We build telecom power shelves for 23 in racks and need the rear backplane that feeds six plug-in rectifier modules and gathers their -48 V output. Modules are swapped live from the front; the backplane is changed only with the shelf dead.

1. 2,000 a year, at middle cost. The maker is a sheet-metal and electrical assembly shop. It can pay for small moulds and dies, but not for press tools for large parts. Assembly is by hand.
2. Bay: 530 mm wide, 165 high, 135 deep. Mass: 4 kg at most. The shelf's removable cover may be slotted and drilled for support; it is on before modules go in.
3. Slot pitch 86.7 mm. Shrouded, floating module plugs arrive within 1.5 mm of true. Their pins are level and 13 mm long: power and earth 2.39 mm thick, signals 1.02.
4. Pin places from the plug's centre, seen from the modules (x, y): mains -24.9 and -17.3, +3.81; earth -24.9, -3.81; plus and minus at x 9.7, 17.3, 24.9, y +3.81 and -3.81. Six signals sit on a 3.81 grid centred at x -4. Guide recesses lie upper left and lower right.
5. Plugging in takes 120 N; the connector may give 1 mm.
6. Earth makes 4 mm or more before power, signals 1.5 mm or more after it.
7. Each module has its own 208 to 277 V, 20 A feed; field wires to 10 mm². Installers lean on the terminals with 50 N. The earth path must survive 30,000 A²s.
8. In an empty bay, live mains stays 4 mm (air) and 5 mm (surface) from a finger.
9. Output 75 A a module, 450 A in all. Each pole takes two lugs from the rear, on a 25.4 mm square of 3/8 in bolts.
10. Air -40 to 65 °C. Copper at most 40 K hotter, with only the modules' exhaust air.
11. CAN in and out at the left end, 6P6C, with selectable 120 ohm termination.

The designer's answer:

**Where 450 A can run**

The current settles the layout, so I start there. Six modules give 75 A each. A circuit board is the natural way to hold six connectors and link their signals, and I first ask whether it can also collect the power. Half the board's height gives a pour about 30 mm wide. Three layers of 3 oz copper are 0.315 mm thick together, so the pour has 9.5 mm². At 300 A that is 32 A/mm², which is hopeless. One module's 75 A over a few centimetres makes 8 A/mm², which a wide pour may stand; the test of the 40 K rise must show it. Separate cables would also work, but twelve heavy cables a shelf, crimped at both ends, is too much handwork.

So the board carries each module's current only as far as a busbar bolted to its back. The nearest bolt is usually 16 or 17 mm from the outermost DC socket. Each bar takes eleven screws, and bare copper lands are to lie under it; the board's copper isn't in the model yet.

The output plates stand 98 mm either side of the middle, minus on the left and plus on the right. Two modules then feed a plate from its near end and four from the other side, so a bar sees 300 A at most beside its plate and 150 A in its ends. I want about 100 mm² in the middle. A flat bar 2.5 mm thick would be 40 mm tall, and two of them exceed the board's 63.4 mm before the connectors get any room. A bar of 7 x 14.3 mm fits, but exposes only 28 mm of perimeter. Hot copper at 300 A makes 300² x 2.2e-8 / 100e-6 = 20 W per metre. At 10 W/m²K that bar would rise 70 K.

An angle solves both problems. Its leg is 14.3 mm high and its flange runs 29.6 mm back from the board. It exposes about 73 mm, which gives 27 K by the same sum. Beyond the middle the flange narrows to 14 mm and the section to 61 mm², or 51 mm² at a bolt hole, where 150 A makes 2.9 A/mm². Beside the plate joint, a 9 mm hole and a board bolt leave about 70 mm² for a few millimetres. Even with the full 300 A there, that is 4.3 A/mm².

Both poles use the same bar. What differs is the output plate: its foot stands on insulators 20 mm tall for minus and 51 mm for plus. The plates are 3 x 73.6 mm copper. Across the lug slots 159 mm² remains, so 450 A makes 2.8 A/mm². Each bar is screwed from above into two M6 clinch nuts in its plate. The minus screws sit under the plus bar, so every bar has 9 mm holes there and a driver passes straight through.

**Keeping 277 V off the board**

Twelve mains tracks would have to cross the DC pours. I use wires instead: they pass through 5 mm holes in the board and end in crimped sockets inside the connectors. A moulded collet with four fingers latches each socket, so a wired socket is pushed in from behind and can be released.

A single twelve-pole terminal strip is 170 mm long. Upright it is taller than the bay, and across the rear it doesn't fit the 122 mm between the output plates. Two six-pole strips, one near each end, fit and shorten the wires. Each sits in a C-shaped steel bracket that leaves both wire sides open. The bracket is held at the floor and at the cover, so with the cover on, the installer's 50 N bends a supported web and not a cantilever. With it off, the lower fold yields. Each module's wire pair loops through a ferrite ring against common-mode noise.

**Level pins, three moments of contact**

The pins are all the same length, so the order has to come from the depth of the sockets. The middle of the contact band lies 4.4 mm behind the connector's face for earth and 8.9 mm for mains and DC. The signal forks grip at 11 mm. A 13 mm pin therefore still runs 2 mm past the signal grip, which is why the connector may not give much.

Three sockets a pole take 25 A each, against bought crown bands rated at 35 A. The mains sockets' mouths lie 5.7 mm behind the face, out of a finger's reach.

The plug pattern is our own, so I mould the connector housing in PBT-GF30. Two blades stand 5 mm ahead of the silos and enter the plug's recesses. Their tapers take in about 2 mm of offset.

**Who takes the push**

The push goes from housing to board. Standoffs would take it well, but they would stand among the mains wires and add handwork. I give the board tabs instead: six in slots in the tray's floor and six in the cover. Taking a strip one pitch wide, 2.4 mm thick, over a 66 mm span, 120 N bends it 120 x 66³ / (48 x 22,000 x 100) = 0.33 mm. The floor takes 58 N of the push. One floor slot fits its tab closely and sets the whole row; the other five are wide.

The tray is 1.6 mm steel, the least that holds M6 clinch studs. A flat rear plate closes the middle and gives the cover two threads.

**What the shop makes and buys**

At 2,000 a year, the tray, rear plate and brackets are turret punched, folded where needed and zinc plated. Their threads are extruded collars, so the screws in them need no loose nuts. Bars and output plates are laser cut, folded and tinned. Tray and rear-plate edges are brushed by hand.

The small parts run to larger numbers. The housings (12,000) and collets (24,000) are moulded with a straight pull. The soldered sockets (84,000) are cold headed, which asks for a shape without undercuts; their 1 mm side vents are drilled afterwards. The mains sockets (24,000) are turned, because they have a bore at each end. The signal forks (72,000) are stamped from phosphor bronze. All contacts are plated over nickel, silver on the sockets and gold on the forks.

I buy the terminal strips, insulators, crown bands, jacks, termination switch and resistor, ferrites, capacitors, wire terminals and fasteners.

**Putting it together**

1. Press the studs into the tray and screw on the insulators.
2. Fit bands to sockets, then sockets, forks and collets to the housings.
3. Solder the housings and small parts to the board.
4. Bolt on the bars, push in the wired mains sockets and screw the bars to the output plates.
5. Lower this assembly into the tray and tighten the plate nuts.
6. Lay and tie the wires, fit the rear plate and fix the earth lead.
7. Wire the strips on their brackets, then screw the brackets down.

**Check against the brief**

- Volume and tooling: met; no large press tool. Cost: not costed; parts and handwork must be priced before release.
- Size: met, within 530 x 165 x 135 mm. 520.5 mm over the jacks, 149.2 high over the bracket screws' heads, 118.5 deep over the blades.
- Mass: met, about 3.2 kg of the 4 allowed.
- Pitch and pin places: met. The 1.5 mm offset is covered by the blade tapers, but needs a trial with a module.
- Connector give under 1 mm: to be tested. The 0.33 mm ignores that the tabs are narrow. Slot 1 is the weak place: no bar or standoff stands behind its contacts, and the board runs 35 mm past its lower tab.
- Contact order: met, 4.5 mm from earth to power (4 asked) and 2.1 mm from power to signals (1.5 asked). A mains socket can slide back 0.4 mm on its collet, which still leaves 1.7 mm.
- Mains feeds: met for solid and seven-strand wires. Each module has its own pair on clamps rated 57 A, and 10 mm² in seven strands is 4.05 mm thick, for 4.2 mm holes. Fine-stranded wire is thicker: the buyer must rule it out, or the strip needs wider holes. The 50 N push is missed: it is borne only with the cover on, since the brackets lean on it, and installers may wire with it off. The web is then a cantilever. A push on the top pole, 77 mm above the lower fold, makes 50 x 77 / (31.4 x 1.6² / 6) = 290 N/mm² in that fold, and DC01 yields below that. Before release the brackets must be made to bear the push from the floor alone. Still to be worked out are a stiffer foot or a brace that fits between the strip, the wires and the floor's openings, and whether the floor itself holds it. The model doesn't have this change yet.
- Earth path: to be tested. The sockets are to join the board's earth plane solidly, and the copper around them and around the earth lead's smaller hole, 2.6 mm, is the narrow point.
- Finger distance: met, over 5 mm through air and about 6 mm along the surface, against 4 and 5.
- Output and lugs: 450 A hangs on the 40 K rise below. The lug pattern is met, with 10.3 mm slots for 9.5 mm bolts.
- 40 K rise: to be tested. The 27 K leaves out heat from joints, contacts and the board's pours, and the exhaust's own warmth, which the buyer has to state.
- Air of -40 to 65 °C: to be tested, together with the rise.
- CAN: two 6P6C jacks stand at the left end, but open to the side, where the bay leaves 9.5 mm at most. Plugs need an opening in the shelf's side, which the buyer has yet to confirm. Termination: met. The two-pole switch alone would have nothing to connect, so a 120 ohm resistor stands beside it, soldered in with the small parts, for a few cents.

I accept some awkward points. The insulators stand so close that only an open spanner turns them. The ferrite rings hang on their wires. The strips have no cover of their own and rely on the shelf's. With that off, their live metal is still out of a finger's reach, behind walls with 4.2 mm wire holes and 8 mm down the 5.8 mm screw holes.

design.py (build123d, millimetres) builds the pieces and their assembly, and ends with product, the parts list, where each made piece names the folder of its shop programs. Its other words: bodies: what moves as one, the first standing still; joins: how the copies of a body hold; joints: a tree, each at 0 in the pose drawn; holds_by: the pair that keeps a setting, or hand, or load; stops: copies that meet at the end of a range; cables: drawn only; order: each copy with the way it comes from, and how far; show: about six seconds of the product at work; stands: false if it is held, hung or bolted down; mounted: what a wall, door or bench holds; part_of: the larger machine; carries: the load of its use; yearly: how many are made in a year; spec: the ratings, loads, sizes and flows of such a product; tools: tool points with their payload. Part 1 of 2:

FILE: design.py
"""x runs along the slots, y is up in service, z points at the modules."""
from math import cos, radians, sin, tan

from build123d import *


PITCH = 86.7
SLOT_X = [(i - 2.5) * PITCH for i in range(6)]
ROW_Y = 35                                  # height of the connectors
SIDES = (-1, 1)

# Steel sheet and its tapped collars
SHEET, BEND_R, RELIEF, CORNER = 1.6, 1.6, 1.6, 2   # the least sheet for M6 clinch studs
KNEE = SHEET + BEND_R
EDGE_BREAK = 0.2                            # brushed off the cut edges of tray and rear plate, which are too long to tumble
THREAD, COLLAR_H, SCREW_HOLE = 4, 1.3, 4.5

# Tray
TRAY_L, FRONT, REAR = 515, 103, 21.5
FRONT_H, REAR_H = 21.3, 14
NOTCH_TOP, NOTCH_FOOT, NOTCH_DEPTH = 26, 13.4, 6.3
NOTCH_X = [x + 25.4 for x in SLOT_X]
FRONT_HOLES = [(x - 23.7, 10.2) for x in SLOT_X]
REAR_HALF, EAR_X, EAR_SLOPE = 142, 231, REAR_H - KNEE
REAR_HOLE_Y = 8
EAR_HOLES = [(s * 247, REAR_HOLE_Y) for s in SIDES]
PLATE_SCREWS = [(s * x, REAR_HOLE_Y) for x in (130, 43) for s in SIDES]
FLOOR_COLLARS = [(s * x, z) for s in SIDES for x, z in ((221, 78), (244, 32))]
EARTH_AT = (-223.5, 68)                     # a stud for the earth lead and nothing else
WINDOW = [(178, 57), (197, 57), (202, 50.5), (216, 50.5), (216, 74), (212, 78), (178, 78)]
BOARD_SLOT, BRACKET_SLOT, ACCESS_D = (18, 2.8), (8, 2), 20
PILOT_X, PILOT_SLOT = SLOT_X[2], (13.1, 2.8)   # one close slot sets the board along the row
BRIDGE, BRIDGE_X, BRIDGE_Z = (18, 4.6, 3), (98, 68), 55.5   # lanced up for the mains wires' ties
RELIEF_DEPTH = KNEE + 1

# Rear plate
PLATE_HALF, PLATE_Y, TONGUE_HALF, TONGUE_Y = 143, (-1.5, 18), 54, 89.5
TONGUE_HOLES = [(s * 46, 80.5) for s in SIDES]

# Terminal bracket, screw strip and marker strip
BRACKET_W, BRACKET_H, BRACKET_DEPTH = 40, 87, 30
BRACKET_X, BRACKET_Y, WEB_Z = 176.5, SHEET + BRACKET_H / 2, 52
LUG_W, LUG_H, LUG_GAP = 7, 2, 6.5           # locating lugs, lanced out of the flanges
STRIP_OFFSET, FLANGE_HOLE = 4.3, 24.5
POLE = 14.5
POLE_Y = [(2.5 - i) * POLE for i in range(6)]
FIXING_Y = [(2 - i) * POLE for i in range(5)]
STRIP_W, STRIP_H, POLE_W, SPINE_W = 31, 16.5, 10.2, 12
TOWER_X, TOWER_H, WIRE_H = 6, 13.5, 7
CLAMP, SHROUD = (17, 6.4, 9), 1             # a wall with the wire's hole hides each end of the live metal
PIN_D, TUNNEL_D = 2.8, 4.2
TUNNEL_RISE = (TUNNEL_D - PIN_D) / 2
SLEEVE_D, SLEEVE_L, SLEEVE_END = 7.3, 14, 25
MARKER, MARKER_X = (38, 77, 0.5), -1

# Circuit board
BOARD_L, BOARD_TOP, BOARD_Z = 516, 65, 91
BOARD_T = 2.4
BOARD_BACK = BOARD_Z - BOARD_T
TAB_W, TAB_UP, TAB_DOWN, TAB_OFFSET, ROUTER_R = 12.7, 3.2, 2, 14, 0.5
PILOT_RELIEF = (1.5, 1.2)                   # beside the tab in the close slot
TOOLING_HOLES, TOOLING_D = [(-203, 61.5), (252.5, 7)], 3.2
JACK_AT = [(-253, 17), (-253, 56.5)]        # midway between the pegs: CAN in, CAN out
JACK_PEGS, PEG_D = [(0, s * 5.08) for s in SIDES], 3.25
JACK_PINS, JACK_PIN_D = [(8.89 - 2.54 * (i % 2), (i - 2.5) * 1.27) for i in range(6)], 0.76
SWITCH_AT, SWITCH, SWITCH_THROW = (-216.3, 55.3), (7.3, 9.8, 5.5), 2.4
SWITCH_POLES = (-1.27, 1.27)
SWITCH_PINS = [(x, s * 3.81) for x in SWITCH_POLES for s in SIDES]
RESISTOR_PINS = [(x, 56.3 + row * 2.54) for row in (0, -1, 1) for x in (-234.5, -224.34)]   # two of its three places stay empty
DISC_X, DISC_LEADS, DISC_FOOT = 13.5, 10, 3   # at each slot, lapped on pads beside a chip capacitor
Y_DISC_AT, Y_DISC_LEADS = (-222, 21), 7.5
EARTH_PAD, EARTH_PAD_D = (-206.5, 15.4), 2.6
LEAD_HOLE, SIGNAL_HOLE, TAIL_HOLE, MAINS_HOLE, BOLT_HOLE = 0.8, 1.0, 3.0, 5, 4

# Drawer connector: size 12 power pins of 2.39 and size 20 signal pins of 1.02
GRID, GRID_X = 3.81, -4
MAINS = [(-24.9, GRID), (-17.3, GRID)]
EARTH, SPARE = (-24.9, -GRID), (-17.3, -GRID)
PLUS, MINUS = ([(x, s * GRID) for x in (9.7, 17.3, 24.9)] for s in (1, -1))
DC = [*PLUS, *MINUS]
SOLDERED = [EARTH, *DC]
SIGNALS = [(GRID_X + i * GRID, j * GRID) for i, j in ((-1, 1), (2, 1), (-1, 0), (2, 0), (-1, -1), (1, -1))]
HOUSING_L, HOUSING_W, FORK_W, FORK_ROOT = 81, 20.8, 10.4, 32.7
FLANGE_Z, FACE_Z, SILO_Z, BLADE_Z = 9, 12, 22.5, 27.5
BLOCK, SIGNAL_BLOCK, SILO_D, SILO_EDGE = (58.4, 16.2), (18.8, 12.2), 6.3, 0.5
BLADE_X, BLADE_Y, BLADE, BLADE_LEAD = 23.7, 13.2, (11, 3.2), (2, 1.8, 4)   # lead: at each end, on the inner face, its length
LOBE_Y, LOBE_SLOPE, FORK_SLOPE, FORK_TIP, DRAFT = 15.6, 3, 3.5, 1, 1
FLANGE_SLOT, FLANGE_SLOTS = (8.4, 1.2), [(6, 8.8), (-22.7, 8.8)]
CORING = [(-21.1, 1.3), (7.3, 1.1), (13.5, 1.8), (21.1, 1.8)]   # x and radius
STAND_OFF, FEET = 0.8, [(x, s * 6.8) for x in (-21.1, 0, 21.1) for s in SIDES]   # the solder joints vent under the housing
SEAT_D, SEAT_Z, COLLET_ROOM = 4.5, (9, 12), 6.2
FORK_SLOT, FORK_ROOM = (0.66, 2.9), 1.6     # at the back; draft closes the slot to 0.47 at the fork's throat

# Contacts. Level pins 13 long meet earth 4.4 behind the silos' face, mains and DC at 8.9, signals at 11
EARTH_LIP_Z, POWER_LIP_Z, FORK_LIP_Z = (SILO_Z - lip for lip in (1, 5.5, 9.8))   # 5.5 keeps 277 V a creepage of 6 from a finger
END_PLAY = 0.2
EARTH_TIP, POWER_TIP, FORK_TOP = (z - END_PLAY for z in (EARTH_LIP_Z, POWER_LIP_Z, FORK_LIP_Z))
SOCKET_D, COLLAR_Z = 3.8, (9.5, SEAT_Z[1])
SOCKET_COLLAR, KNURL_RISE = SEAT_D + 0.1, 0.08      # over the crests of a fine straight knurl, which is drawn smooth
BORE_D, BAND_SEAT, BAND_L, PIN_BORE, BORE_FLOOR, MOUTH_LEAD = 2.9, 6.2, 6, 2.6, 8.3, 0.15
VENT_D, VENT_Z = 1, BORE_FLOOR + 0.6        # lets the plating bath through the bore
TAIL_D, TAIL_L, TAIL_NECK, BREAK = 2.7, 4, (1, 2), 0.2
CRIMP_Z, CRIMP_D, CRIMP_DEPTH = 1.5, 2.6, 5.6
FORK_T, FORK_THROAT, TINE_L = 0.4, 0.8, 7
COLLET_L, COLLET_D, COLLET_BORE, COLLET_RIM, FINGER_L, FINGER_SLIT = COLLAR_Z[0] - 0.4, 6.1, 4.8, (7, 0.7), 6, 1

# Busbars and output plates
BAR_T, BAR_R, BAR_LEG = 2.5, 2, 14.3
BAR_X, BAR_FLANGE_X, BAR_WIDE = (-187, 235), (-173, 222), 137
BAR_NARROW_DEPTH, BAR_DEPTH, BAR_TAPER = 14, 29.6, 7
BAR_RELIEF = BAR_T + BAR_R + 1              # reaches past the bend
BOLT_DROP, END_BOLT_X, END_BOLT_RISE = 8.5, SLOT_X[-1] + 11, 1.5
BOLT_X = [x + PITCH / 2 + s * 6.35 for x in SLOT_X[:-1] for s in SIDES]
OUT_T, OUT_R, OUT_W, OUT_X, OUT_TOP, OUT_FOOT = 3, 3, 73.6, 98, 145.5, 80
LUG_PITCH, LUG_HOLE, LUG_Y = 25.4, (13.5, 10.3), 120.3   # two-hole lugs, 3/8 in bolts on 1 in centres
JOINT_SPAN, JOINT_Z, POST_Z, M6_HOLE, STUD_D = 30, 71, 40, 6.6, 6
DRIVER_HOLE, CLINCH_HOLE = 9, 8.7           # a PH3 driver reaches the minus joint through the plus bar
POST_H = (20, 51)                           # insulators under the minus and the plus plate
INSERT_L, SET_SCREW_L, SET_SCREW_IN = 7.5, 25, 6.5
FOOT_Y = [SHEET + h for h in POST_H]
BAR_Y = [y + OUT_T + BAR_T for y in FOOT_Y]
JOINT_X = [[s * OUT_X + k * JOINT_SPAN / 2 for k in SIDES] for s in SIDES]
BOLTS = [[(x, y - BOLT_DROP) for x in BOLT_X] + [(END_BOLT_X, y - BOLT_DROP + rise)]
         for y, rise in zip(BAR_Y, (0, END_BOLT_RISE))]
FOOT_HOLES = [(s * JOINT_SPAN / 2, z, d) for s in SIDES for z, d in ((POST_Z, M6_HOLE), (JOINT_Z, CLINCH_HOLE))]
WASHER_T, CONE_T, NUT_H = 1.6, 1.5, 5.2

# Harness
RING_D, RING_BORE, RING_H, WIRE_D, TAG_L = 22, 14, 8, 3.6, 5
PAIR, TIE_W, TIE_T, RING_TIE_H = 3.8, 2.5, 1, 10.5   # PAIR: between the two wires of a module
SHRINK_D, SHRINK_Z = 4.5, (-5, 4)           # as shrunk on the crimp barrel, inside the collet's bore
LOOM, LOOM_X = (PAIR + BRIDGE[1], BRIDGE[1]), (62, 120)   # sleeving on the pairs that run along the floor
LOOM_Y = SHEET + BRIDGE[2] + LOOM[0] / 2

ON_END = (Align.CENTER, Align.CENTER, Align.MIN)
UP, DOWN, BACK = Rot(-90, 0, 0), Rot(90, 0, 0), Rot(0, 180, 0)


def bent(points, thickness, radius):
    """Section of sheet folded square, which lies to the left of its outer line."""
    knee, start = radius + thickness, Vector(points[0])
    with BuildSketch() as section:
        with BuildLine():
            for corner in map(Vector, points[1:-1]):
                way = (corner - start).normalized()
                Line(start, corner - knee * way)
                start = JernArc(corner - knee * way, way, knee, 90) @ 1
            Line(start, points[-1])
            offset(amount=thickness, side=Side.LEFT)
        make_face()
    return section.sketch


def turned(profile):
    """Solid of revolution about z from (radius, z) points."""
    with BuildPart() as solid:
        with BuildSketch(Plane.XZ):
            Polygon(*profile, align=None)
        revolve(axis=Axis.Z)
    return solid.part


def cut_corner(x, y, dx, dy):
    """The triangle that a chamfer takes off the corner at x, y."""
    return [(x, y), (x + dx, y), (x, y + dy)]


def faces(outlines):
    return [Face(Wire.make_polygon(points)) for points in outlines]


def cut_edges(sheet):
    """Where a cut meets one of the sheet's two skins, whose faces are wider than it is thick."""
    skins = [face for face in sheet.faces() if 2 * face.area > SHEET * sum(edge.length for edge in face.edges())]
    rims = [edge for face in skins for edge in face.edges()]
    return [edge for edge in rims if rims.count(edge) == 1]


def brushed_collar():
    """An extruded collar and its tapped hole, with their rims broken."""
    outer, r, top = (THREAD + SHEET) / 2, THREAD / 2, SHEET + COLLAR_H
    return (turned([(0, 0), (outer, 0), (outer, top - EDGE_BREAK), (outer - EDGE_BREAK, top), (0, top)]),
            turned([(0, 0), (r + EDGE_BREAK, 0), (r, EDGE_BREAK), (r, top - EDGE_BREAK), (r + EDGE_BREAK, top), (0, top)]))


def spread(origins, points):
    return [(x + u, y + v) for x, y in origins for u, v in points]


SLOTS = [(x, ROW_Y) for x in SLOT_X]
BRACKET_SCREWS = [(s * (BRACKET_X - STRIP_OFFSET), WEB_Z - FLANGE_HOLE) for s in SIDES]
BRACKET_SLOTS = [(s * BRACKET_X - (BRACKET_W - LUG_W) / 2, WEB_Z - SHEET / 2) for s in SIDES]
TAB_Z = BOARD_BACK + BOARD_SLOT[1] / 2      # the board's tabs bear on the slots' rear edges
BOARD_SLOTS = [(x, TAB_Z) for x in SLOT_X if x != PILOT_X]
BRIDGES = [(s * x, BRIDGE_Z) for s in SIDES for x in BRIDGE_X]
STUDS, ACCESS_HOLES = ([(x, z) for pair in JOINT_X for x in pair] for z in (POST_Z, JOINT_Z))
Y_DISC_PINS = spread([Y_DISC_AT], [(s * Y_DISC_LEADS / 2, 0) for s in SIDES])


def make_tray():
    half = TRAY_L / 2
    collar, tapped_hole = brushed_collar()
    with BuildPart() as tray:
        with BuildSketch(Plane.YZ):
            add(bent([(FRONT_H, FRONT), (0, FRONT), (0, REAR), (REAR_H, REAR)], SHEET, BEND_R))
        extrude(amount=half, both=True)
        # front flange: a notch under each connector's lower blade
        with BuildSketch(Plane.XY.offset(FRONT)):
            with Locations([(x, FRONT_H - NOTCH_DEPTH / 2) for x in NOTCH_X]):
                Trapezoid(NOTCH_TOP, NOTCH_DEPTH, 45, rotation=180)
            add(faces(cut_corner(s * half, FRONT_H, -s * CORNER, -CORNER) for s in SIDES))
        extrude(amount=-SHEET, mode=Mode.SUBTRACT)
        # rear: a middle flange and two ears, with the floor running out between them
        with Locations([(s * (REAR_HALF + EAR_X) / 2, 0, REAR) for s in SIDES]):
            corner = (Align.CENTER, Align.MIN, Align.MIN)
            Box(EAR_X - REAR_HALF, REAR_H, RELIEF_DEPTH, align=corner, mode=Mode.SUBTRACT)
            Box(EAR_X - REAR_HALF - 2 * RELIEF, SHEET, RELIEF_DEPTH, align=corner)
        with BuildSketch(Plane.XY.offset(REAR)):
            add(faces(cut_corner(s * x, REAR_H, -s * CORNER, -CORNER) for s in SIDES for x in (half, REAR_HALF)))
            add(faces(cut_corner(s * EAR_X, REAR_H, s * EAR_SLOPE, -EAR_SLOPE) for s in SIDES))
        extrude(amount=SHEET, mode=Mode.SUBTRACT)
        with BuildSketch(Plane.XZ):
            add(faces([(s * x, z) for x, z in WINDOW] for s in SIDES))
            for places, size in ((BOARD_SLOTS, BOARD_SLOT), ([(PILOT_X, TAB_Z)], PILOT_SLOT), (BRACKET_SLOTS, BRACKET_SLOT)):
                with Locations(places):
                    Rectangle(*size)
            with Locations(ACCESS_HOLES):
                Circle(ACCESS_D / 2)
        extrude(amount=-SHEET, mode=Mode.SUBTRACT)
        chamfer(cut_edges(tray), EDGE_BREAK)
        # holes that studs are clinched in or toothed washers bite on keep their edges
        with BuildSketch(Plane.XZ):
            for places, d in ((STUDS, STUD_D), (BRACKET_SCREWS, SCREW_HOLE), ([EARTH_AT], THREAD)):
                with Locations(places):
                    Circle(d / 2)
        extrude(amount=-SHEET, mode=Mode.SUBTRACT)
        for level, mode in ((SHEET, Mode.ADD), (0, Mode.SUBTRACT)):
            with BuildSketch(Plane.XY.offset(BRIDGE_Z)):
                with Locations([(x, level) for x, _ in BRIDGES]):
                    Trapezoid(BRIDGE[0], BRIDGE[2], 45, align=(Align.CENTER, Align.MIN))
            extrude(amount=BRIDGE[1] / 2, both=True, mode=mode)
        with BuildSketch(Plane.XZ), Locations(BRIDGES):
            Rectangle(BRIDGE[0], BRIDGE[1] + 2 * EDGE_BREAK)
        extrude(amount=-EDGE_BREAK, taper=45, mode=Mode.SUBTRACT)
        with Locations(*[Pos(x, y, FRONT) * BACK for x, y in FRONT_HOLES],
                       *[Pos(x, y, REAR) for x, y in EAR_HOLES + PLATE_SCREWS],
                       *[Pos(x, 0, z) * UP for x, z in FLOOR_COLLARS]):
            add(collar)
            add(tapped_hole, mode=Mode.SUBTRACT)
    return tray.part


def rear_plate_outline():
    low, high = PLATE_Y
    right = [(PLATE_HALF - CORNER, low), (PLATE_HALF, low + CORNER), (PLATE_HALF, high - CORNER),
             (PLATE_HALF - CORNER, high), (TONGUE_HALF, high), (TONGUE_HALF, TONGUE_Y - CORNER),
             (TONGUE_HALF - CORNER, TONGUE_Y)]
    return right + [(-x, y) for x, y in reversed(right)]


def make_rear_plate():
    collar, tapped_hole = brushed_collar()
    with BuildPart() as plate:
        with BuildSketch():
            Polygon(*rear_plate_outline(), align=None)
            with Locations(PLATE_SCREWS):
                Circle(SCREW_HOLE / 2, mode=Mode.SUBTRACT)
        extrude(amount=SHEET)
        chamfer(cut_edges(plate), EDGE_BREAK)
        with Locations(TONGUE_HOLES):
            add(collar)
            add(tapped_hole, mode=Mode.SUBTRACT)
    return plate.part


def make_bracket():
    """Origin in the middle of the web's front face. Turned upside down, it serves the other end."""
    w, h = BRACKET_W / 2, BRACKET_H / 2
    with BuildPart() as bracket:
        with BuildSketch(Plane.YZ):
            add(bent([(h, -BRACKET_DEPTH), (h, 0), (-h, 0), (-h, -BRACKET_DEPTH)], SHEET, BEND_R))
        extrude(amount=w, both=True)
        with BuildSketch(Plane.XZ):
            add(faces(cut_corner(s * w, -BRACKET_DEPTH, -s * CORNER, CORNER) for s in SIDES))
        extrude(amount=h, both=True, mode=Mode.SUBTRACT)
        with Locations([Rot(0, 0, a) * Pos(w, h - RELIEF_DEPTH) for a in (0, 180)]):
            corner = (Align.MAX, Align.MIN, Align.MAX)
            Box(LUG_W + RELIEF, RELIEF_DEPTH, LUG_GAP, align=corner, mode=Mode.SUBTRACT)
            Box(LUG_W, RELIEF_DEPTH + LUG_H, SHEET, align=corner)
        with Locations(*[Pos(STRIP_OFFSET, y, -SHEET) for y in FIXING_Y],
                       Pos(STRIP_OFFSET, h, -FLANGE_HOLE) * DOWN, Pos(STRIP_OFFSET, -h, -FLANGE_HOLE) * UP):
            Cylinder((THREAD + SHEET) / 2, SHEET + COLLAR_H, align=ON_END)
            Cylinder(THREAD / 2, SHEET + COLLAR_H, align=ON_END, mode=Mode.SUBTRACT)
    return bracket.part


def make_marker_strip():
    with BuildPart() as strip:
        with BuildSketch():
            with Locations((MARKER_X, 0)):
                RectangleRounded(*MARKER[:2], 1)
            with Locations([(STRIP_OFFSET, y) for y in FIXING_Y[::2]]):
                Circle(SCREW_HOLE / 2, mode=Mode.SUBTRACT)
        extrude(amount=MARKER[2])
    return strip.part


def board_outline():
    """Counter-clockwise; the lower tabs stand in the tray, the upper ones enter the shelf's cover."""
    def tab(x, y, rise):
        left = [(TAB_W / 2, y), (TAB_W / 2, y + rise)]
        if x == PILOT_X:
            reach, depth = PILOT_RELIEF
            left[:1] = [(TAB_W / 2 + reach, y), (TAB_W / 2 + reach, y + depth), (TAB_W / 2, y + depth)]
        return [(x - u, v) for u, v in left] + [(x + u, v) for u, v in reversed(left)]
    half = BOARD_L / 2
    lower = [p for x in SLOT_X for p in tab(x, SHEET, -TAB_DOWN)]
    upper = [p for x in SLOT_X for p in tab(x + TAB_OFFSET, BOARD_TOP, TAB_UP)]
    return [(-half, SHEET), *lower, (half, SHEET), (half, BOARD_TOP), *reversed(upper), (-half, BOARD_TOP)]


def board_face():
    with BuildSketch() as outline:
        Polygon(*board_outline(), align=None)
        fillet(outline.vertices(), ROUTER_R)
    return outline.face()


def make_board():
    holes = {BOLT_HOLE: BOLTS[0] + BOLTS[1], MAINS_HOLE: spread(SLOTS, MAINS), TAIL_HOLE: spread(SLOTS, SOLDERED),
             SIGNAL_HOLE: spread(SLOTS, SIGNALS), TOOLING_D: TOOLING_HOLES, EARTH_PAD_D: [EARTH_PAD],
             PEG_D: spread(JACK_AT, JACK_PEGS), JACK_PIN_D: spread(JACK_AT, JACK_PINS),
             LEAD_HOLE: Y_DISC_PINS + RESISTOR_PINS + spread([SWITCH_AT], SWITCH_PINS)}
    with BuildPart() as board:
        with BuildSketch():
            add(board_face())
            for d, places in holes.items():
                with Locations(places):
                    Circle(d / 2, mode=Mode.SUBTRACT)
        extrude(amount=BOARD_T)
    return board.part


def socket_cavity(lip_z, rear):
    # from the back: the given steps, a stop for the collar, and a bore for the barrel up to the lip
    barrel = SOCKET_D / 2 + 0.05
    return turned([(0, STAND_OFF), *rear, (barrel + (lip_z - SEAT_Z[1]) / 100, SEAT_Z[1]), (barrel, lip_z), (0, lip_z)])


def fork_cavity():
    # a slot that holds the fork on the pin's axis, crossed by a round room for the pin
    with BuildPart() as cavity:
        with BuildSketch(Plane.XY.offset(STAND_OFF)):
            Rectangle(*FORK_SLOT)
        extrude(amount=FORK_LIP_Z - STAND_OFF, taper=0.51)
        with Locations((0, 0, STAND_OFF)):
            Cone(FORK_ROOM / 2, FORK_ROOM / 2 - 0.11, FORK_LIP_Z - STAND_OFF, align=ON_END)
    return cavity.part


def mouth(lip_z, bore, funnel):
    """The pin's way from the face through a lip."""
    return turned([(0, lip_z), (bore / 2, lip_z), (bore / 2 + (SILO_Z - lip_z) / 110, SILO_Z - 0.5), (funnel / 2, SILO_Z), (0, SILO_Z)])

def housing_hollows():
    """(places, what is cored from behind, the mouth in front of it) for each kind of contact."""
    seat, room = SEAT_D / 2, COLLET_ROOM / 2
    pressed = [(seat + 0.25, STAND_OFF), (seat + 0.15, SEAT_Z[0] - 0.3), (seat, SEAT_Z[0]), (seat, SEAT_Z[1])]
    latched = [(room + 0.08, STAND_OFF), (room, COLLAR_Z[0] - 0.2), (seat + 0.15, COLLAR_Z[0] + 0.3), (seat + 0.12, SEAT_Z[1])]
    grid = [(GRID_X + i * GRID, j * GRID) for i in range(-2, 3) for j in (-1, 0, 1)]
    return [*[(places, socket_cavity(lip_z, rear), mouth(lip_z, PIN_BORE, 3.6)) for places, lip_z, rear in
              (([EARTH], EARTH_LIP_Z, pressed), ([*DC, SPARE], POWER_LIP_Z, pressed), (MAINS, POWER_LIP_Z, latched))],
            (grid, fork_cavity(), mouth(FORK_LIP_Z, 1.2, 1.9))]


def guide_blade():
    """Tapered at both ends and on its inner face, it draws the module's floating plug in from 2 aside."""
    (length, width), (ends, inner, lead) = BLADE, BLADE_LEAD
    with BuildPart() as blade:
        for z, off_x, off_y in ((FACE_Z, 0, 0), (BLADE_Z - lead, 0, 0), (BLADE_Z, ends, inner)):
            lean = 2 * (z - FACE_Z) * tan(radians(DRAFT))
            with BuildSketch(Plane((-BLADE_X, BLADE_Y + off_y / 2, z))):
                Rectangle(length - lean - 2 * off_x, width - lean - off_y)
        loft(ruled=True)
    return blade.part


def make_housing():
    """Origin on the board, in the middle of the contact pattern."""
    tip, edge, fork = HOUSING_L / 2, HOUSING_W / 2, FORK_W / 2
    lobe_in, lobe_out = BLADE[0] / 2 - BLADE_X, -BLADE[0] / 2 - BLADE_X
    half = [(tip, fork + FORK_TIP), (tip - FORK_SLOPE, edge), (lobe_in + LOBE_SLOPE, edge), (lobe_in, LOBE_Y),
            (lobe_out, LOBE_Y), (lobe_out - LOBE_SLOPE, edge), (FORK_SLOPE - tip, edge), (-tip, fork + FORK_TIP)]
    silo_top = SILO_D / 2 - 0.35
    with BuildPart() as housing:
        with BuildSketch(Plane.XY.offset(FLANGE_Z)):
            Polygon(*half, *[(-x, -y) for x, y in half], align=None)
            with Locations((FORK_ROOT + FORK_W, 0), (-FORK_ROOT - FORK_W, 0)):
                SlotOverall(2 * FORK_W, FORK_W, mode=Mode.SUBTRACT)
        extrude(amount=FACE_Z - FLANGE_Z, taper=DRAFT)
        with BuildSketch(Plane.XY.offset(FLANGE_Z)):
            RectangleRounded(*BLOCK, 3.5)
        extrude(amount=STAND_OFF - FLANGE_Z, taper=DRAFT)
        with Locations(FEET):
            Cone(0.9, 1, STAND_OFF, align=ON_END)
        with BuildSketch(Plane.XY.offset(FACE_Z)):
            with Locations((GRID_X, 0)):
                RectangleRounded(*SIGNAL_BLOCK, 0.6)
        extrude(amount=SILO_Z - FACE_Z, taper=DRAFT)
        with Locations(*MAINS, SPARE, *SOLDERED):
            add(turned([(0, FACE_Z), (SILO_D / 2, FACE_Z), (silo_top, SILO_Z - 2 * SILO_EDGE), (silo_top - SILO_EDGE, SILO_Z), (0, SILO_Z)]))
        with PolarLocations(0, 2):
            add(guide_blade())
        with Locations([Rot(0, 0, a) * Pos(x, y, FLANGE_Z) for a in (0, 180) for x, y in FLANGE_SLOTS]):
            Box(*FLANGE_SLOT, FACE_Z - FLANGE_Z, align=ON_END, mode=Mode.SUBTRACT)
        for places, *hollows in housing_hollows():
            for hollow in hollows:
                with Locations(places):
                    add(hollow, mode=Mode.SUBTRACT)
        for x, r in CORING:
            with Locations((x, 0, STAND_OFF)):
                Cone(r, r - 0.15, FLANGE_Z, align=ON_END, mode=Mode.SUBTRACT)
    return housing.part


def socket_profile(tip, collar=SOCKET_COLLAR / 2):
    """(radius, z) from the mouth down to behind the collar."""
    r = SOCKET_D / 2
    return [(r - BREAK / 2, tip), (r, tip - BREAK / 2), (r, COLLAR_Z[1]), (collar - BREAK / 2, COLLAR_Z[1]),
            (collar, COLLAR_Z[1] - 2 * BREAK), (collar, COLLAR_Z[0]), (r, COLLAR_Z[0])]


def tail_profile():
    """(radius, z) from the neck, which stands clear of the board and leaves the hole open, to the solder tail's end."""
    r = TAIL_D / 2
    return [(SOCKET_D / 2, TAIL_NECK[1]), (r, TAIL_NECK[0]), (r, BREAK - TAIL_L), (r - BREAK, -TAIL_L), (0, -TAIL_L)]


def socket_body(tip, rear):
    # the crown band stands on the counterbore's ledge, and the pin runs on past it
    with BuildPart() as body:
        add(turned([(0, tip), *socket_profile(tip), *rear]))
        with Locations((0, 0, tip)):
            CounterBoreHole(PIN_BORE / 2, BORE_D / 2, BAND_SEAT, tip - BORE_FLOOR)
            Cone(BORE_D / 2, BORE_D / 2 + 2 * MOUTH_LEAD, 2 * MOUTH_LEAD, mode=Mode.SUBTRACT)
    return body.part


def soldered_socket(tip):
    # pressed into the housing and soldered through the board
    with BuildPart() as socket:
        add(socket_body(tip, tail_profile()))
        with Locations(Pos(SOCKET_D / 2, 0, VENT_Z) * Rot(0, 90, 0)):
            Hole(VENT_D / 2, SOCKET_D / 2)
    return socket.part


def make_earth_socket():
    return soldered_socket(EARTH_TIP)


def make_power_socket():
    return soldered_socket(POWER_TIP)


def make_mains_socket():
    # crimped on its wire and pushed in through the board until the collet clicks; the strands show through the vent
    with BuildPart() as socket:
        add(socket_body(POWER_TIP, [(SOCKET_D / 2, CRIMP_Z), (0, CRIMP_Z)]))
        with Locations((0, 0, CRIMP_Z)):
            Hole(CRIMP_D / 2, CRIMP_DEPTH)
        Hole(VENT_D / 2)
    return socket.part


def collet_bore():
    """(radius, z) from the fingers' tips down to the lead-in on the board."""
    r = COLLET_BORE / 2
    return [(SOCKET_D / 2, COLLET_L), (r, COLLET_L - FINGER_L), (r + 0.03, 0.5), (r + 0.3, 0)]


def make_collet():
    # Its rim lies between housing and board, and four fingers close behind a mains socket's collar.
    # A size 12 extraction tube, slid in along the wire, spreads them again
    (rim, rim_t), r, root = COLLET_RIM, COLLET_D / 2, COLLET_L - FINGER_L
    with BuildPart() as collet:
        add(turned([*collet_bore(), (rim / 2, 0), (rim / 2 - 0.02, rim_t), (r + 0.03, rim_t), (r, root), (SOCKET_D / 2 + 0.7, COLLET_L)]))
        with BuildSketch(Plane.XY.offset(COLLET_L)), PolarLocations(0, 2, 0, 180):
            Rectangle(rim, FINGER_SLIT + 0.2)
        extrude(amount=-FINGER_L, taper=DRAFT, mode=Mode.SUBTRACT)
    return collet.part


def make_crown_band():
    # its waist is 0.15 under the size 12 pin, and the silo's lip traps it
    r, wall, waist, rim = BORE_D / 2, 0.13, 0.2, 0.7
    outer = [(r, 0), (r, rim), (r - waist, BAND_L / 2), (r, BAND_L - rim), (r, BAND_L)]
    with BuildPart() as band:
        add(turned(outer + [(x - wall, z) for x, z in reversed(outer)]))
        with Locations([Pos(0, 0, BAND_L / 2) * Rot(0, 0, a) for a in (0, 60, 120)]):
            Box(2 * BORE_D, 0.3, BAND_L - 2 * rim, mode=Mode.SUBTRACT)
    return band.part


def signal_fork_outline():
    # one half: tail, the shoulder that is pressed into the slot, tine, root; each tine presses a size 20 pin with 0.8 N
    seat, tine, root = FORK_SLOT[1] / 2 + 0.01, 1.1, FORK_TOP - TINE_L
    return [(0.2, -TAIL_L), (0.35, 0.5 - TAIL_L), (0.35, STAND_OFF), (seat, STAND_OFF), (seat, root - 1), (tine, root),
            (tine - 0.1, FORK_TOP), (0.65, FORK_TOP), (FORK_THROAT / 2, FORK_TOP - 1), (0.55, FORK_TOP - 2.3), (0.55, root)]


def make_signal_fork():
    half = signal_fork_outline()
    with BuildPart() as fork:
        with BuildSketch(Plane.XY.offset(-FORK_T / 2)):
            Polygon(*half, *[(-x, y) for x, y in reversed(half)], align=None)
        extrude(amount=FORK_T)
    return fork.part


def busbar_flange_outline():
    """(x, depth behind the board) of the flange's free edge."""
    (left, right), root = BAR_FLANGE_X, BAR_NARROW_DEPTH - BAR_TAPER
    wide = [(BAR_WIDE + BAR_TAPER, BAR_NARROW_DEPTH), (BAR_WIDE, BAR_NARROW_DEPTH + BAR_TAPER),
            (BAR_WIDE, BAR_DEPTH - CORNER), (BAR_WIDE - CORNER, BAR_DEPTH)]
    return [(right, root), (right - BAR_TAPER, BAR_NARROW_DEPTH), *wide, *[(-x, d) for x, d in reversed(wide)],
            (left + BAR_TAPER, BAR_NARROW_DEPTH), (left, root)]


BAR_HOLES = [(x, JOINT_Z - BOARD_BACK, DRIVER_HOLE if x else BOLT_HOLE) for x in (*JOINT_X[0], 0, *JOINT_X[1])]


def make_busbar():
    """Origin where the leg's face on the board meets the flange's top. Both poles take the same bar."""
    (left, right), knee = BAR_FLANGE_X, BAR_T + BAR_R
    with BuildPart() as bar:
        with BuildSketch(Plane.XY.offset(-BAR_T)) as leg:
            with Locations((sum(BAR_X) / 2, -BAR_LEG / 2)):
                Rectangle(BAR_X[1] - BAR_X[0], BAR_LEG)
            chamfer(leg.vertices(), CORNER)
            with Locations(((left + right) / 2, 0)):
                Rectangle(right - left, 2 * knee, mode=Mode.SUBTRACT)
            with Locations((left - BAR_T / 2, 0), (right + BAR_T / 2, 0)):
                SlotOverall(2 * BAR_RELIEF, BAR_T, rotation=90, mode=Mode.SUBTRACT)
            with Locations([(x, -BOLT_DROP) for x in BOLT_X]):
                Circle(BOLT_HOLE / 2, mode=Mode.SUBTRACT)
            with Locations((END_BOLT_X, END_BOLT_RISE / 2 - BOLT_DROP)):
                SlotCenterToCenter(END_BOLT_RISE, BOLT_HOLE, rotation=90, mode=Mode.SUBTRACT)
        extrude(amount=BAR_T)
        with BuildSketch(Plane.YZ.offset(left)):
            with Locations((-knee, -knee)):
                Circle(knee)
                Circle(BAR_R, mode=Mode.SUBTRACT)
                Rectangle(knee, knee, align=Align.MIN, mode=Mode.INTERSECT)
        extrude(amount=right - left)
        with BuildSketch(Plane.XZ):
            add(faces([[(x, -d) for x, d in [(left, knee), (right, knee), *busbar_flange_outline()]]]))
            for x, z, d in BAR_HOLES:
                with Locations((x, z)):
                    Circle(d / 2, mode=Mode.SUBTRACT)
        extrude(amount=BAR_T, dir=(0, -1, 0))
    return bar.part


def make_output_plate(pole):
    """Origin under the foot, at the lug face. Pole 0 is minus, on the lower bar; pole 1 is plus."""
    with BuildPart() as plate:
        with BuildSketch(Plane.YZ):
            add(bent([(0, OUT_FOOT), (0, 0), (OUT_TOP - FOOT_Y[pole], 0)], OUT_T, OUT_R))
        extrude(amount=OUT_W / 2, both=True)
        with BuildSketch():
            with Locations((0, LUG_Y - FOOT_Y[pole])), GridLocations(LUG_PITCH, LUG_PITCH, 2, 2):
                SlotOverall(*LUG_HOLE, rotation=90)
        extrude(amount=OUT_T, mode=Mode.SUBTRACT)
        with BuildSketch(Plane.XZ):
            for x, z, d in FOOT_HOLES:
                with Locations((x, z)):
                    Circle(d / 2)
        extrude(amount=-OUT_T, mode=Mode.SUBTRACT)
    return plate.part


def make_minus_plate():
    return make_output_plate(0)


def make_plus_plate():
    return make_output_plate(1)


# Bought parts

def make_insulator(height):
    with BuildPart() as post:
        with BuildSketch():
            RegularPolygon(12.5, 6, major_radius=False)
        extrude(amount=height)
        with Locations((0, 0, 0), (0, 0, height)):
            Hole(STUD_D / 2, INSERT_L)
    return post.part


def make_screw_strip():
    entry = (STRIP_W - CLAMP[0]) / 2 - SHROUD
    with BuildPart() as strip:
        with Locations([(0, y) for y in POLE_Y]):
            Box(STRIP_W, POLE_W, STRIP_H, align=ON_END)
        Box(SPINE_W, 5 * POLE, STRIP_H, align=ON_END)
        with Locations([(s * TOWER_X, y, STRIP_H) for y in POLE_Y for s in SIDES]):
            Cone(4, 3.4, TOWER_H, align=ON_END)
        with Locations([(s * TOWER_X, y, WIRE_H + CLAMP[2] / 2) for y in POLE_Y for s in SIDES]):
            Cylinder(2.9, STRIP_H + TOWER_H, align=ON_END, mode=Mode.SUBTRACT)
        with Locations([(0, y, WIRE_H + 1.5) for y in POLE_Y]):
            Box(*CLAMP, mode=Mode.SUBTRACT)
            with Locations([(s * (STRIP_W - entry) / 2, 0) for s in SIDES]):
                Box(entry, POLE_W - 2.3, STRIP_H - 5, mode=Mode.SUBTRACT)
        with Locations([(0, y, WIRE_H + TUNNEL_RISE) for y in POLE_Y]):
            Cylinder(TUNNEL_D / 2, STRIP_W, rotation=(0, 90, 0), mode=Mode.SUBTRACT)
        with Locations([(0, y) for y in FIXING_Y]):
            Cylinder(2.1, STRIP_H, align=ON_END, mode=Mode.SUBTRACT)
    return strip.part


def make_strip_clamp():
    """One pole's tunnel; origin on the wire's axis."""
    with BuildPart() as clamp:
        with Locations((0, 0, 1.5)):
            Box(*CLAMP)
        with Locations((0, 0, TUNNEL_RISE)):
            Cylinder(TUNNEL_D / 2, CLAMP[0], rotation=(0, 90, 0), mode=Mode.SUBTRACT)
        with Locations([(s * TOWER_X, 0) for s in SIDES]):
            Cylinder(2, CLAMP[2], align=ON_END, mode=Mode.SUBTRACT)
    return clamp.part


def make_clamp_screw():
    """Origin at its tip."""
    with BuildPart() as screw:
        add(turned([(0, 0), (1.5, 0), (2, 0.5), (2, 10), (2.75, 10), (2.75, 13.5), (0, 13.5)]))
        with Locations((0, 0, 13.5)):
            Box(6, 0.9, 2.4, rotation=(0, 0, 30), mode=Mode.SUBTRACT)
    return screw.part


def make_pin_terminal():
    """Origin at the sleeve's mouth."""
    return turned([(0, 5), (2.5, 5), (2.9, 0), (SLEEVE_D / 2, 0), (SLEEVE_D / 2, 9), (2.8, SLEEVE_L),
                   (PIN_D / 2, SLEEVE_L), (PIN_D / 2, SLEEVE_END - 1), (0, SLEEVE_END - 1)])


def make_ring_terminal():
    with BuildPart() as ring:
        with BuildSketch():
            Circle(4.75)
            with Locations((5, 0)):
                Rectangle(8, 4.6)
            Circle(2.15, mode=Mode.SUBTRACT)
        extrude(amount=1)
        with BuildSketch(Plane.YZ.offset(8)):
            with Locations((0, 2.4)):
                Circle(2.5)
        extrude(amount=7)
    return ring.part


def make_ring_sleeve():
    return turned([(2.5, 0), (3.1, 0), (3.1, 6), (3.65, 7.5), (3.65, 13), (2.9, 13), (2.5, 6)])


def make_ferrite_ring():
    with BuildPart() as ring:
        Cylinder(RING_D / 2, RING_H)
        Hole(RING_BORE / 2)
        fillet(ring.edges().filter_by(GeomType.CIRCLE), 1.3)
    return ring.part


def make_jack():
    """6P6C modular jack for a plug 9.65 wide; origin between its pegs, mouth toward +x."""
    with BuildPart() as jack:
        with BuildSketch(Plane.XZ):
            Polygon((9.5, 0), (9.5, 15.5), (-9, 15.5), (-11.5, 12), (-11.5, 0), align=None)
        extrude(amount=6.5, both=True)
        with Locations([(5.5, s * 6.9, 0) for s in SIDES]):
            Box(1.3, 0.8, 15.5, align=ON_END)
        with Locations([(-3.5, (i - 2.5) * 1.27, 15.5) for i in range(6)]):
            Box(16, 0.6, 2, mode=Mode.SUBTRACT)
        with Locations((-11.5, 0, 1.5)):
            Box(4, 9.5, 11.5, align=ON_END, mode=Mode.SUBTRACT)
        with BuildSketch(Plane.YZ.offset(9.5)):
            for width, height, z in ((9.9, 6.8, 9.6), (6.3, 2, 5.4), (4.1, 2, 3.6)):
                with Locations((0, z)):
                    Rectangle(width, height)
        extrude(amount=-13, mode=Mode.SUBTRACT)
        with BuildSketch():
            with Locations(JACK_PEGS):
                Circle(PEG_D / 2 - 0.1)
            with Locations([(-x, y) for x, y in JACK_PINS]):
                Circle(0.25)
        extrude(amount=-BOARD_T - 1)
    return jack.part


def make_switch():
    with BuildPart() as switch:
        Box(*SWITCH, align=ON_END)
        chamfer(switch.edges().group_by(Axis.Z)[-1], 0.4)
        with Locations([(x, 0, SWITCH[2]) for x in SWITCH_POLES]):
            Box(1.6, SWITCH_THROW + 1.6, 3, mode=Mode.SUBTRACT)
        with BuildSketch():
            with Locations(SWITCH_PINS):
                Circle(0.25)
        extrude(amount=-BOARD_T - 1)
    return switch.part


def make_slider():
    with BuildPart() as slider:
        Box(1.5, 1.6, 2.3, align=ON_END)
    return slider.part


def make_resistor():
    """Axial resistor along x; origin on the board, at its first lead."""
    pitch = RESISTOR_PINS[1][0] - RESISTOR_PINS[0][0]
    with BuildPart() as resistor:
        with Locations((pitch / 2, 0, 1.4)):
            Cylinder(1.2, 6.3, rotation=(0, 90, 0))
        with BuildLine() as lead:
            FilletPolyline((0, 0, -BOARD_T - 1), (0, 0, 1.4), (pitch, 0, 1.4), (pitch, 0, -BOARD_T - 1), radius=0.8)
        with BuildSketch(Plane(lead.line @ 0, z_dir=lead.line % 0)):
            Circle(0.3)
        sweep(path=lead.line)
    return resistor.part


def make_disc(diameter, leads, reach, lapped=False):
    """Disc capacitor, laid over along -x; origin on the board between its leads, which go through it or lie on pads."""
    with BuildPart() as disc:
        with Locations((-reach, 0, 4.2)):
            Cylinder(diameter / 2, 3.4)
        fillet(disc.edges().filter_by(GeomType.CIRCLE), 1.5)
        for s in SIDES:
            y = s * leads / 2
            if lapped:   # the lead's end is turned in and pressed flat
                with Locations((0, y - s * (DISC_FOOT / 2 - 0.4))):
                    Box(1.2, DISC_FOOT, 0.25, align=ON_END)
            with BuildLine() as lead:
                FilletPolyline((0, y, 0 if lapped else -BOARD_T), (0, y, 4.2), (2 - reach, y, 4.2), (-reach, y - 2 * s, 4.2), radius=1.2)
            with BuildSketch(Plane(lead.line @ 0, z_dir=lead.line % 0)):
                Circle(0.3)
            sweep(path=lead.line)
    return disc.part


def make_tie(under=0):
    """Cable tie with its head toward +x, tight on a pair of wires, or on their sleeving and the bridge under it."""
    length, width = LOOM if under else (PAIR + WIRE_D, WIRE_D)
    with BuildPart() as tie:
        with BuildSketch() as strap:
            SlotOverall(length, width)
            if under:
                Rectangle(length / 2 + under, width, align=(Align.MAX, Align.CENTER))
            inside = strap.face()
            offset(amount=TIE_T)
            add(inside, mode=Mode.SUBTRACT)
        extrude(amount=TIE_W / 2, both=True)
        with Locations((length / 2 + TIE_T / 4, 0)):
            Box(3.5, 4.5, 4.5, align=(Align.MIN, Align.CENTER, Align.CENTER))
    return tie.part


def make_loom():
    with BuildPart() as loom:
        with BuildSketch():
            SlotOverall(*LOOM)
            SlotOverall(PAIR + WIRE_D, WIRE_D, mode=Mode.SUBTRACT)
        extrude(amount=(LOOM_X[1] - LOOM_X[0]) / 2, both=True)
    return loom.part


def make_crimp_sleeve():
    (low, high), wire, barrel = SHRINK_Z, WIRE_D / 2, SOCKET_D / 2
    return turned([(wire, low), (SHRINK_D / 2, low), (SHRINK_D / 2, high), (barrel, high), (barrel, CRIMP_Z), (wire, CRIMP_Z)])


def make_pan_screw(d, length, head, height, washers=()):
    """Cross-recessed pan head on its captive washers, each (diameter, thickness), from the work upward."""
    top = height + sum(t for _, t in washers)
    with BuildPart() as screw:
        Cylinder(head / 2, top, align=ON_END)
        fillet(screw.edges().sort_by(Axis.Z)[-1], 0.55 * height)
        add(turned([(0, -length), (0.39 * d, -length), (d / 2, 0.12 * d - length), (d / 2, 0), (0, 0)]))
        for n, (rim, t) in enumerate(washers):
            with Locations((0, 0, sum(t for _, t in washers[:n]))):
                Cylinder(rim / 2, t, align=ON_END)
        with Locations([Pos(0, 0, top) * Rot(0, 0, a) for a in (0, 90)]):
            Box(0.55 * head, 0.22 * d, height, mode=Mode.SUBTRACT)
    return screw.part


def make_nut(d, flats, height, teeth=0):
    """Hexagon nut; with teeth, it stands on a captive toothed washer."""
    lift = 0.7 if teeth else 0
    r, corner = flats / 2, flats / 3 ** 0.5
    with BuildPart() as nut:
        with BuildSketch(Plane.XY.offset(lift)):
            RegularPolygon(r, 6, major_radius=False)
        extrude(amount=height)
        add(turned([(0, lift), (r, lift), (corner + 0.1, lift + 0.1 * d), (corner + 0.1, lift + height - 0.1 * d),
                    (r, lift + height), (0, lift + height)]), mode=Mode.INTERSECT)
        if teeth:
            with BuildSketch():
                Circle(1.23 * r)
                with PolarLocations(1.23 * r, teeth):
                    Rectangle(1.6, 0.9, mode=Mode.SUBTRACT)
            extrude(amount=lift)
        Hole(d / 2)
    return nut.part


def make_washer(bore, outside, thickness):
    return turned([(bore / 2, 0), (outside / 2, 0), (outside / 2, thickness), (bore / 2, thickness)])


def make_stud(d, length):
    # self-clinching; its flush head is not drawn
    return turned([(0, 0), (d / 2, 0), (d / 2, length - 0.1 * d), (0.4 * d, length), (0, length)])

def make_clinch_nut():
    return turned([(3, -0.9), (CLINCH_HOLE / 2, -0.9), (CLINCH_HOLE / 2, 0), (5.5, 0), (5.5, 4), (3, 4)])


def make_set_screw(length):
    with BuildPart() as screw:
        add(turned([(0, -length), (2.4, -length), (3, 0.6 - length), (3, 0), (0, 0)]))
        with BuildSketch():
            RegularPolygon(1.5, 6, major_radius=False)
        extrude(amount=-3.5, mode=Mode.SUBTRACT)
    return screw.part


# Places of the mains parts, left end first, and of the M6 fasteners
BRACKETS = [Pos(s * BRACKET_X, BRACKET_Y, WEB_Z) * Rot(0, 0, 90 + 90 * s) for s in SIDES]

STRIP_Z = WEB_Z - SHEET - MARKER[2]
STRIP_X = [x for x, _ in BRACKET_SCREWS]
POLES = [(x, BRACKET_Y + y, STRIP_Z - WIRE_H) for x in STRIP_X for y in POLE_Y]
INBOARD = [-s for s in SIDES for _ in POLE_Y]
MOUTHS = [(x + way * SLEEVE_END, y, z) for (x, y, z), way in zip(POLES, INBOARD)]
FED_SLOTS = (0, 1, 2, 5, 4, 3)


def floor_run(s):
    """From the lowest ring down to the sleeving, which passes between the insulators and the floor's large holes."""
    turn = [(138, 12, 81), (131, 10, 77), (129.5, 9, 65)]
    straight = [(x, LOOM_Y, BRIDGE_Z) for x in (LOOM_X[1] + 2, LOOM_X[1], LOOM_X[0], LOOM_X[0] - 2)]
    return [(s * x, y, z) for x, y, z in (*turn, *straight, (51, 13, 53))]


# Each ferrite ring: centre, the side that its wires loop round, axis, and the pair's way on to its slot
RINGS = [((-126, 67, 48), (-1, 0, 0), (0, 0, 1), [(-133, 67, 66), (-150, 65, 68), (-180, 55, 65), (-215, 47, 67)]),
         ((-131, 40.5, 54), (1, 0, 0), (0, 0, 1), [(-139, 40, 71)]),
         ((-144.5, 13, 64), (-1, 0, 0), (0, 0, 1), [*floor_run(-1), (-43, 22, 50), (-41, 33, 54), (-50, 38, 65)]),
         ((126, 74.5, 52), (0, 0.8, 0.6), (0, -0.6, 0.8), [(134, 66, 68), (149, 63, 67), (166, 47, 64)]),
         ((140, 40, 57), (1, 0, 0), (0, 0, 1), [(133, 38, 73), (121, 36, 70)]),
         ((144.5, 13, 64), (1, 0, 0), (0, 0, 1), [*floor_run(1), (42, 24, 51), (33, 36, 57)])]
RING_PLANES = [Plane(centre, x_dir=side, z_dir=axis) for centre, side, axis, _ in RINGS]
EARTH_RING = Pos(EARTH_AT[0], SHEET, EARTH_AT[1]) * UP
JOINTS = [(x, pole) for pole in (0, 1) for x in JOINT_X[pole]]
POST_NUTS = [Pos(x, FOOT_Y[pole] + OUT_T, POST_Z) * UP for x, pole in JOINTS]
JOINT_HEADS = [Pos(x, BAR_Y[pole], JOINT_Z) * UP for x, pole in JOINTS]
LIFT = Pos(0, 0, WASHER_T)
ALONG_FLOOR = Rot(0, 90, 90)
TAG_Z = BOARD_Z + SHRINK_Z[0] - 1 - TAG_L


def headings(points):
    """The direction of a smooth run at each of its inner points."""
    return [((b - a).normalized() + (c - b).normalized()).normalized() for a, b, c in zip(points, points[1:], points[2:])]


def cable(points, first, last, finish):
    """A smooth run of 12 AWG wire through the points, which leaves and arrives in the given directions."""
    points = [Vector(p) for p in points]
    ways = [Vector(first), *headings(points), Vector(last)]
    return {"d": WIRE_D, "finish": finish, "through": [["frame", list(p), list(w)] for p, w in zip(points, ways)]}


def mains_wire(n):
    """From pole n of the strips, twice through its module's ring, into its socket."""
    ring, onward = RING_PLANES[n // 2], [Vector(p) for p in RINGS[n // 2][3]]
    upper = 1 if n % 2 == 0 else -1
    side = upper if ring.y_dir.Y >= 0 else -upper
    loop = [ring.from_local_coords((r * cos(radians(a)), side * r * sin(radians(a)), h))
            for r, a, h in ((4.5, 130, -8), (4.3, 110, 0), (5, 80, 5.5), (10, 35, 6.8), (13.6, 18, 0), (10, 16, -6.5),
                            (5, 24, -5), (4.3, 28, 0), (PAIR / 2, 90, RING_TIE_H - 2), (PAIR / 2, 90, RING_TIE_H + 1))]
    x, y = spread([SLOTS[FED_SLOTS[n // 2]]], MAINS)[n % 2]
    start, way = Vector(MOUTHS[n]), Vector(INBOARD[n], 0, 0)
    turn = start + 5 * way - (0, 0, 1.5)
    straight = [turn + (loop[0] - turn).normalized() * (3 + s) for s in (0, TAG_L)]
    end = [Vector(x, y, z) for z in (TAG_Z - 1.5, TAG_Z, BOARD_Z + CRIMP_Z)]
    beside = [p + upper * PAIR / 2 * (Vector(0, 1) - w * w.Y).normalized() for p, w in zip(onward, headings([loop[-1], *onward, end[0]]))]
    points = [start - 5 * way, start, *straight, *loop, *beside, *end]
    return cable(points, way, (0, 0, 1), "black plastic")


MAINS_WIRES = [mains_wire(n) for n in range(len(POLES))]
WIRE_TAGS = [Plane(a[1], z_dir=Vector(b[1]) - Vector(a[1])).location for a, b in (wire["through"][2:4] for wire in MAINS_WIRES)]
WIRE_TAGS += [Pos(x, y, TAG_Z) for x, y in spread(SLOTS, MAINS)]

if __name__ == "__main__":
    housing, collet, band, fork = make_housing(), make_collet(), make_crown_band(), make_signal_fork()
    earth_socket, power_socket, mains_socket = make_earth_socket(), make_power_socket(), make_mains_socket()
    bar, bracket, marker, strip, clamp = make_busbar(), make_bracket(), make_marker_strip(), make_screw_strip(), make_strip_clamp()
    pin, ring, jack, slider, disc = make_pin_terminal(), make_ferrite_ring(), make_jack(), make_slider(), make_disc(11, DISC_LEADS, 10.5, True)
    posts, stud, set_screw, clamp_screw = [make_insulator(h) for h in POST_H], make_stud(STUD_D, 8), make_set_screw(SET_SCREW_L), make_clamp_screw()
    bar_screw, bar_nut = make_pan_screw(3.5, 9.7, 6.9, 2.5, [(8, 0.6), (7.1, 0.8)]), make_nut(3.5, 7.9, 2.8, 10)
    m4x8, m4x12 = (make_pan_screw(4, length - 0.6, 8, 3.1, [(8, 0.6)]) for length in (8, 12))
    m4x20, m6x16, m6_nut, clinch_nut = make_pan_screw(4, 20, 8, 3.1), make_pan_screw(6, 16, 12, 4.6), make_nut(6, 10, NUT_H), make_clinch_nut()
    m4_washer, wide_washer = make_washer(4.3, 12, 1), make_washer(6.4, 18, WASHER_T)
    spring_washer, conical_washer = make_washer(6.2, 11.8, WASHER_T), make_washer(6.4, 14, CONE_T)
    tag, crimp_sleeve, loom = make_washer(WIRE_D, WIRE_D + 0.8, TAG_L), make_crimp_sleeve(), make_loom()
    ring_tie, floor_tie = make_tie(), make_tie(SHEET)
    assembly = Compound(children=[
        Location() * make_tray(),  # Tray-1
        Pos(0, 0, REAR - SHEET) * make_rear_plate(),  # Rear plate-1
        *[Pos(x, y, REAR - SHEET) * BACK * m4_washer for x, y in PLATE_SCREWS[:2]],  # Plate washer
        *[Pos(x, y, REAR - SHEET - washer) * BACK * m4x8 for (x, y), washer in zip(PLATE_SCREWS, (1, 1, 0, 0))],  # Plate screw
        Pos(0, 0, BOARD_BACK) * make_board(),  # Board-1
        *[Pos(x, y, BOARD_Z) * housing for x, y in SLOTS],  # Connector housing
        *[Pos(x, y, BOARD_Z) * earth_socket for x, y in spread(SLOTS, [EARTH])],  # Earth socket
        *[Pos(x, y, BOARD_Z) * power_socket for x, y in spread(SLOTS, DC)],  # Power socket
        *[Pos(x, y, BOARD_Z) * mains_socket for x, y in spread(SLOTS, MAINS)],  # Mains socket
        *[Pos(x, y, BOARD_Z) * collet for x, y in spread(SLOTS, MAINS)],  # Retaining collet
        *[Pos(x, y, BOARD_Z) * crimp_sleeve for x, y in spread(SLOTS, MAINS)],  # Crimp sleeve
        *[Pos(x, y, BOARD_Z + tip - BAND_SEAT) * band for places, tip in (([EARTH], EARTH_TIP), (DC, POWER_TIP), (MAINS, POWER_TIP))
          for x, y in spread(SLOTS, places)],  # Crown band
        *[Pos(x, y, BOARD_Z) * Rot(0, 0, 90) * DOWN * fork for x, y in spread(SLOTS, SIGNALS)],  # Signal contact
        *[Pos(x, y, BOARD_BACK) * BACK * jack for x, y in JACK_AT],  # CAN jack
        Pos(*SWITCH_AT, BOARD_Z) * make_switch(),  # DIP switch-1
        *[Pos(SWITCH_AT[0] + x, SWITCH_AT[1] + SWITCH_THROW / 2, BOARD_Z + SWITCH[2] - 1.5) * slider for x in SWITCH_POLES],  # DIP slider
        Pos(*RESISTOR_PINS[0], BOARD_Z) * make_resistor(),  # Termination resistor-1
        *[Pos(x + DISC_X, y, BOARD_BACK) * BACK * disc for x, y in SLOTS],  # Disc capacitor
        Pos(*Y_DISC_AT, BOARD_BACK) * Rot(0, 0, 90) * BACK * make_disc(12, Y_DISC_LEADS, 7.5),  # Y capacitor-1
        *[Pos(0, y, BOARD_BACK) * bar for y in BAR_Y],  # Busbar
        *[Pos(x, y, BOARD_BACK - BAR_T) * BACK * bar_screw for x, y in BOLTS[0] + BOLTS[1]],  # Busbar screw
        *[Pos(x, y, BOARD_Z) * bar_nut for x, y in BOLTS[0] + BOLTS[1]],  # Busbar lock nut
        Pos(-OUT_X, FOOT_Y[0], 0) * make_minus_plate(),  # Minus plate-1
        Pos(OUT_X, FOOT_Y[1], 0) * make_plus_plate(),  # Plus plate-1
        *[Pos(x, 0, z) * UP * stud for x, z in STUDS],  # Floor stud
        *[Pos(x, SHEET, POST_Z) * UP * posts[0] for x in JOINT_X[0]],  # Short insulator
        *[Pos(x, SHEET, POST_Z) * UP * posts[1] for x in JOINT_X[1]],  # Tall insulator
        *[Pos(x, FOOT_Y[pole] + SET_SCREW_L - SET_SCREW_IN, POST_Z) * UP * set_screw for x, pole in JOINTS],  # Insulator stud
        *[place * wide_washer for place in POST_NUTS + JOINT_HEADS],  # Wide washer
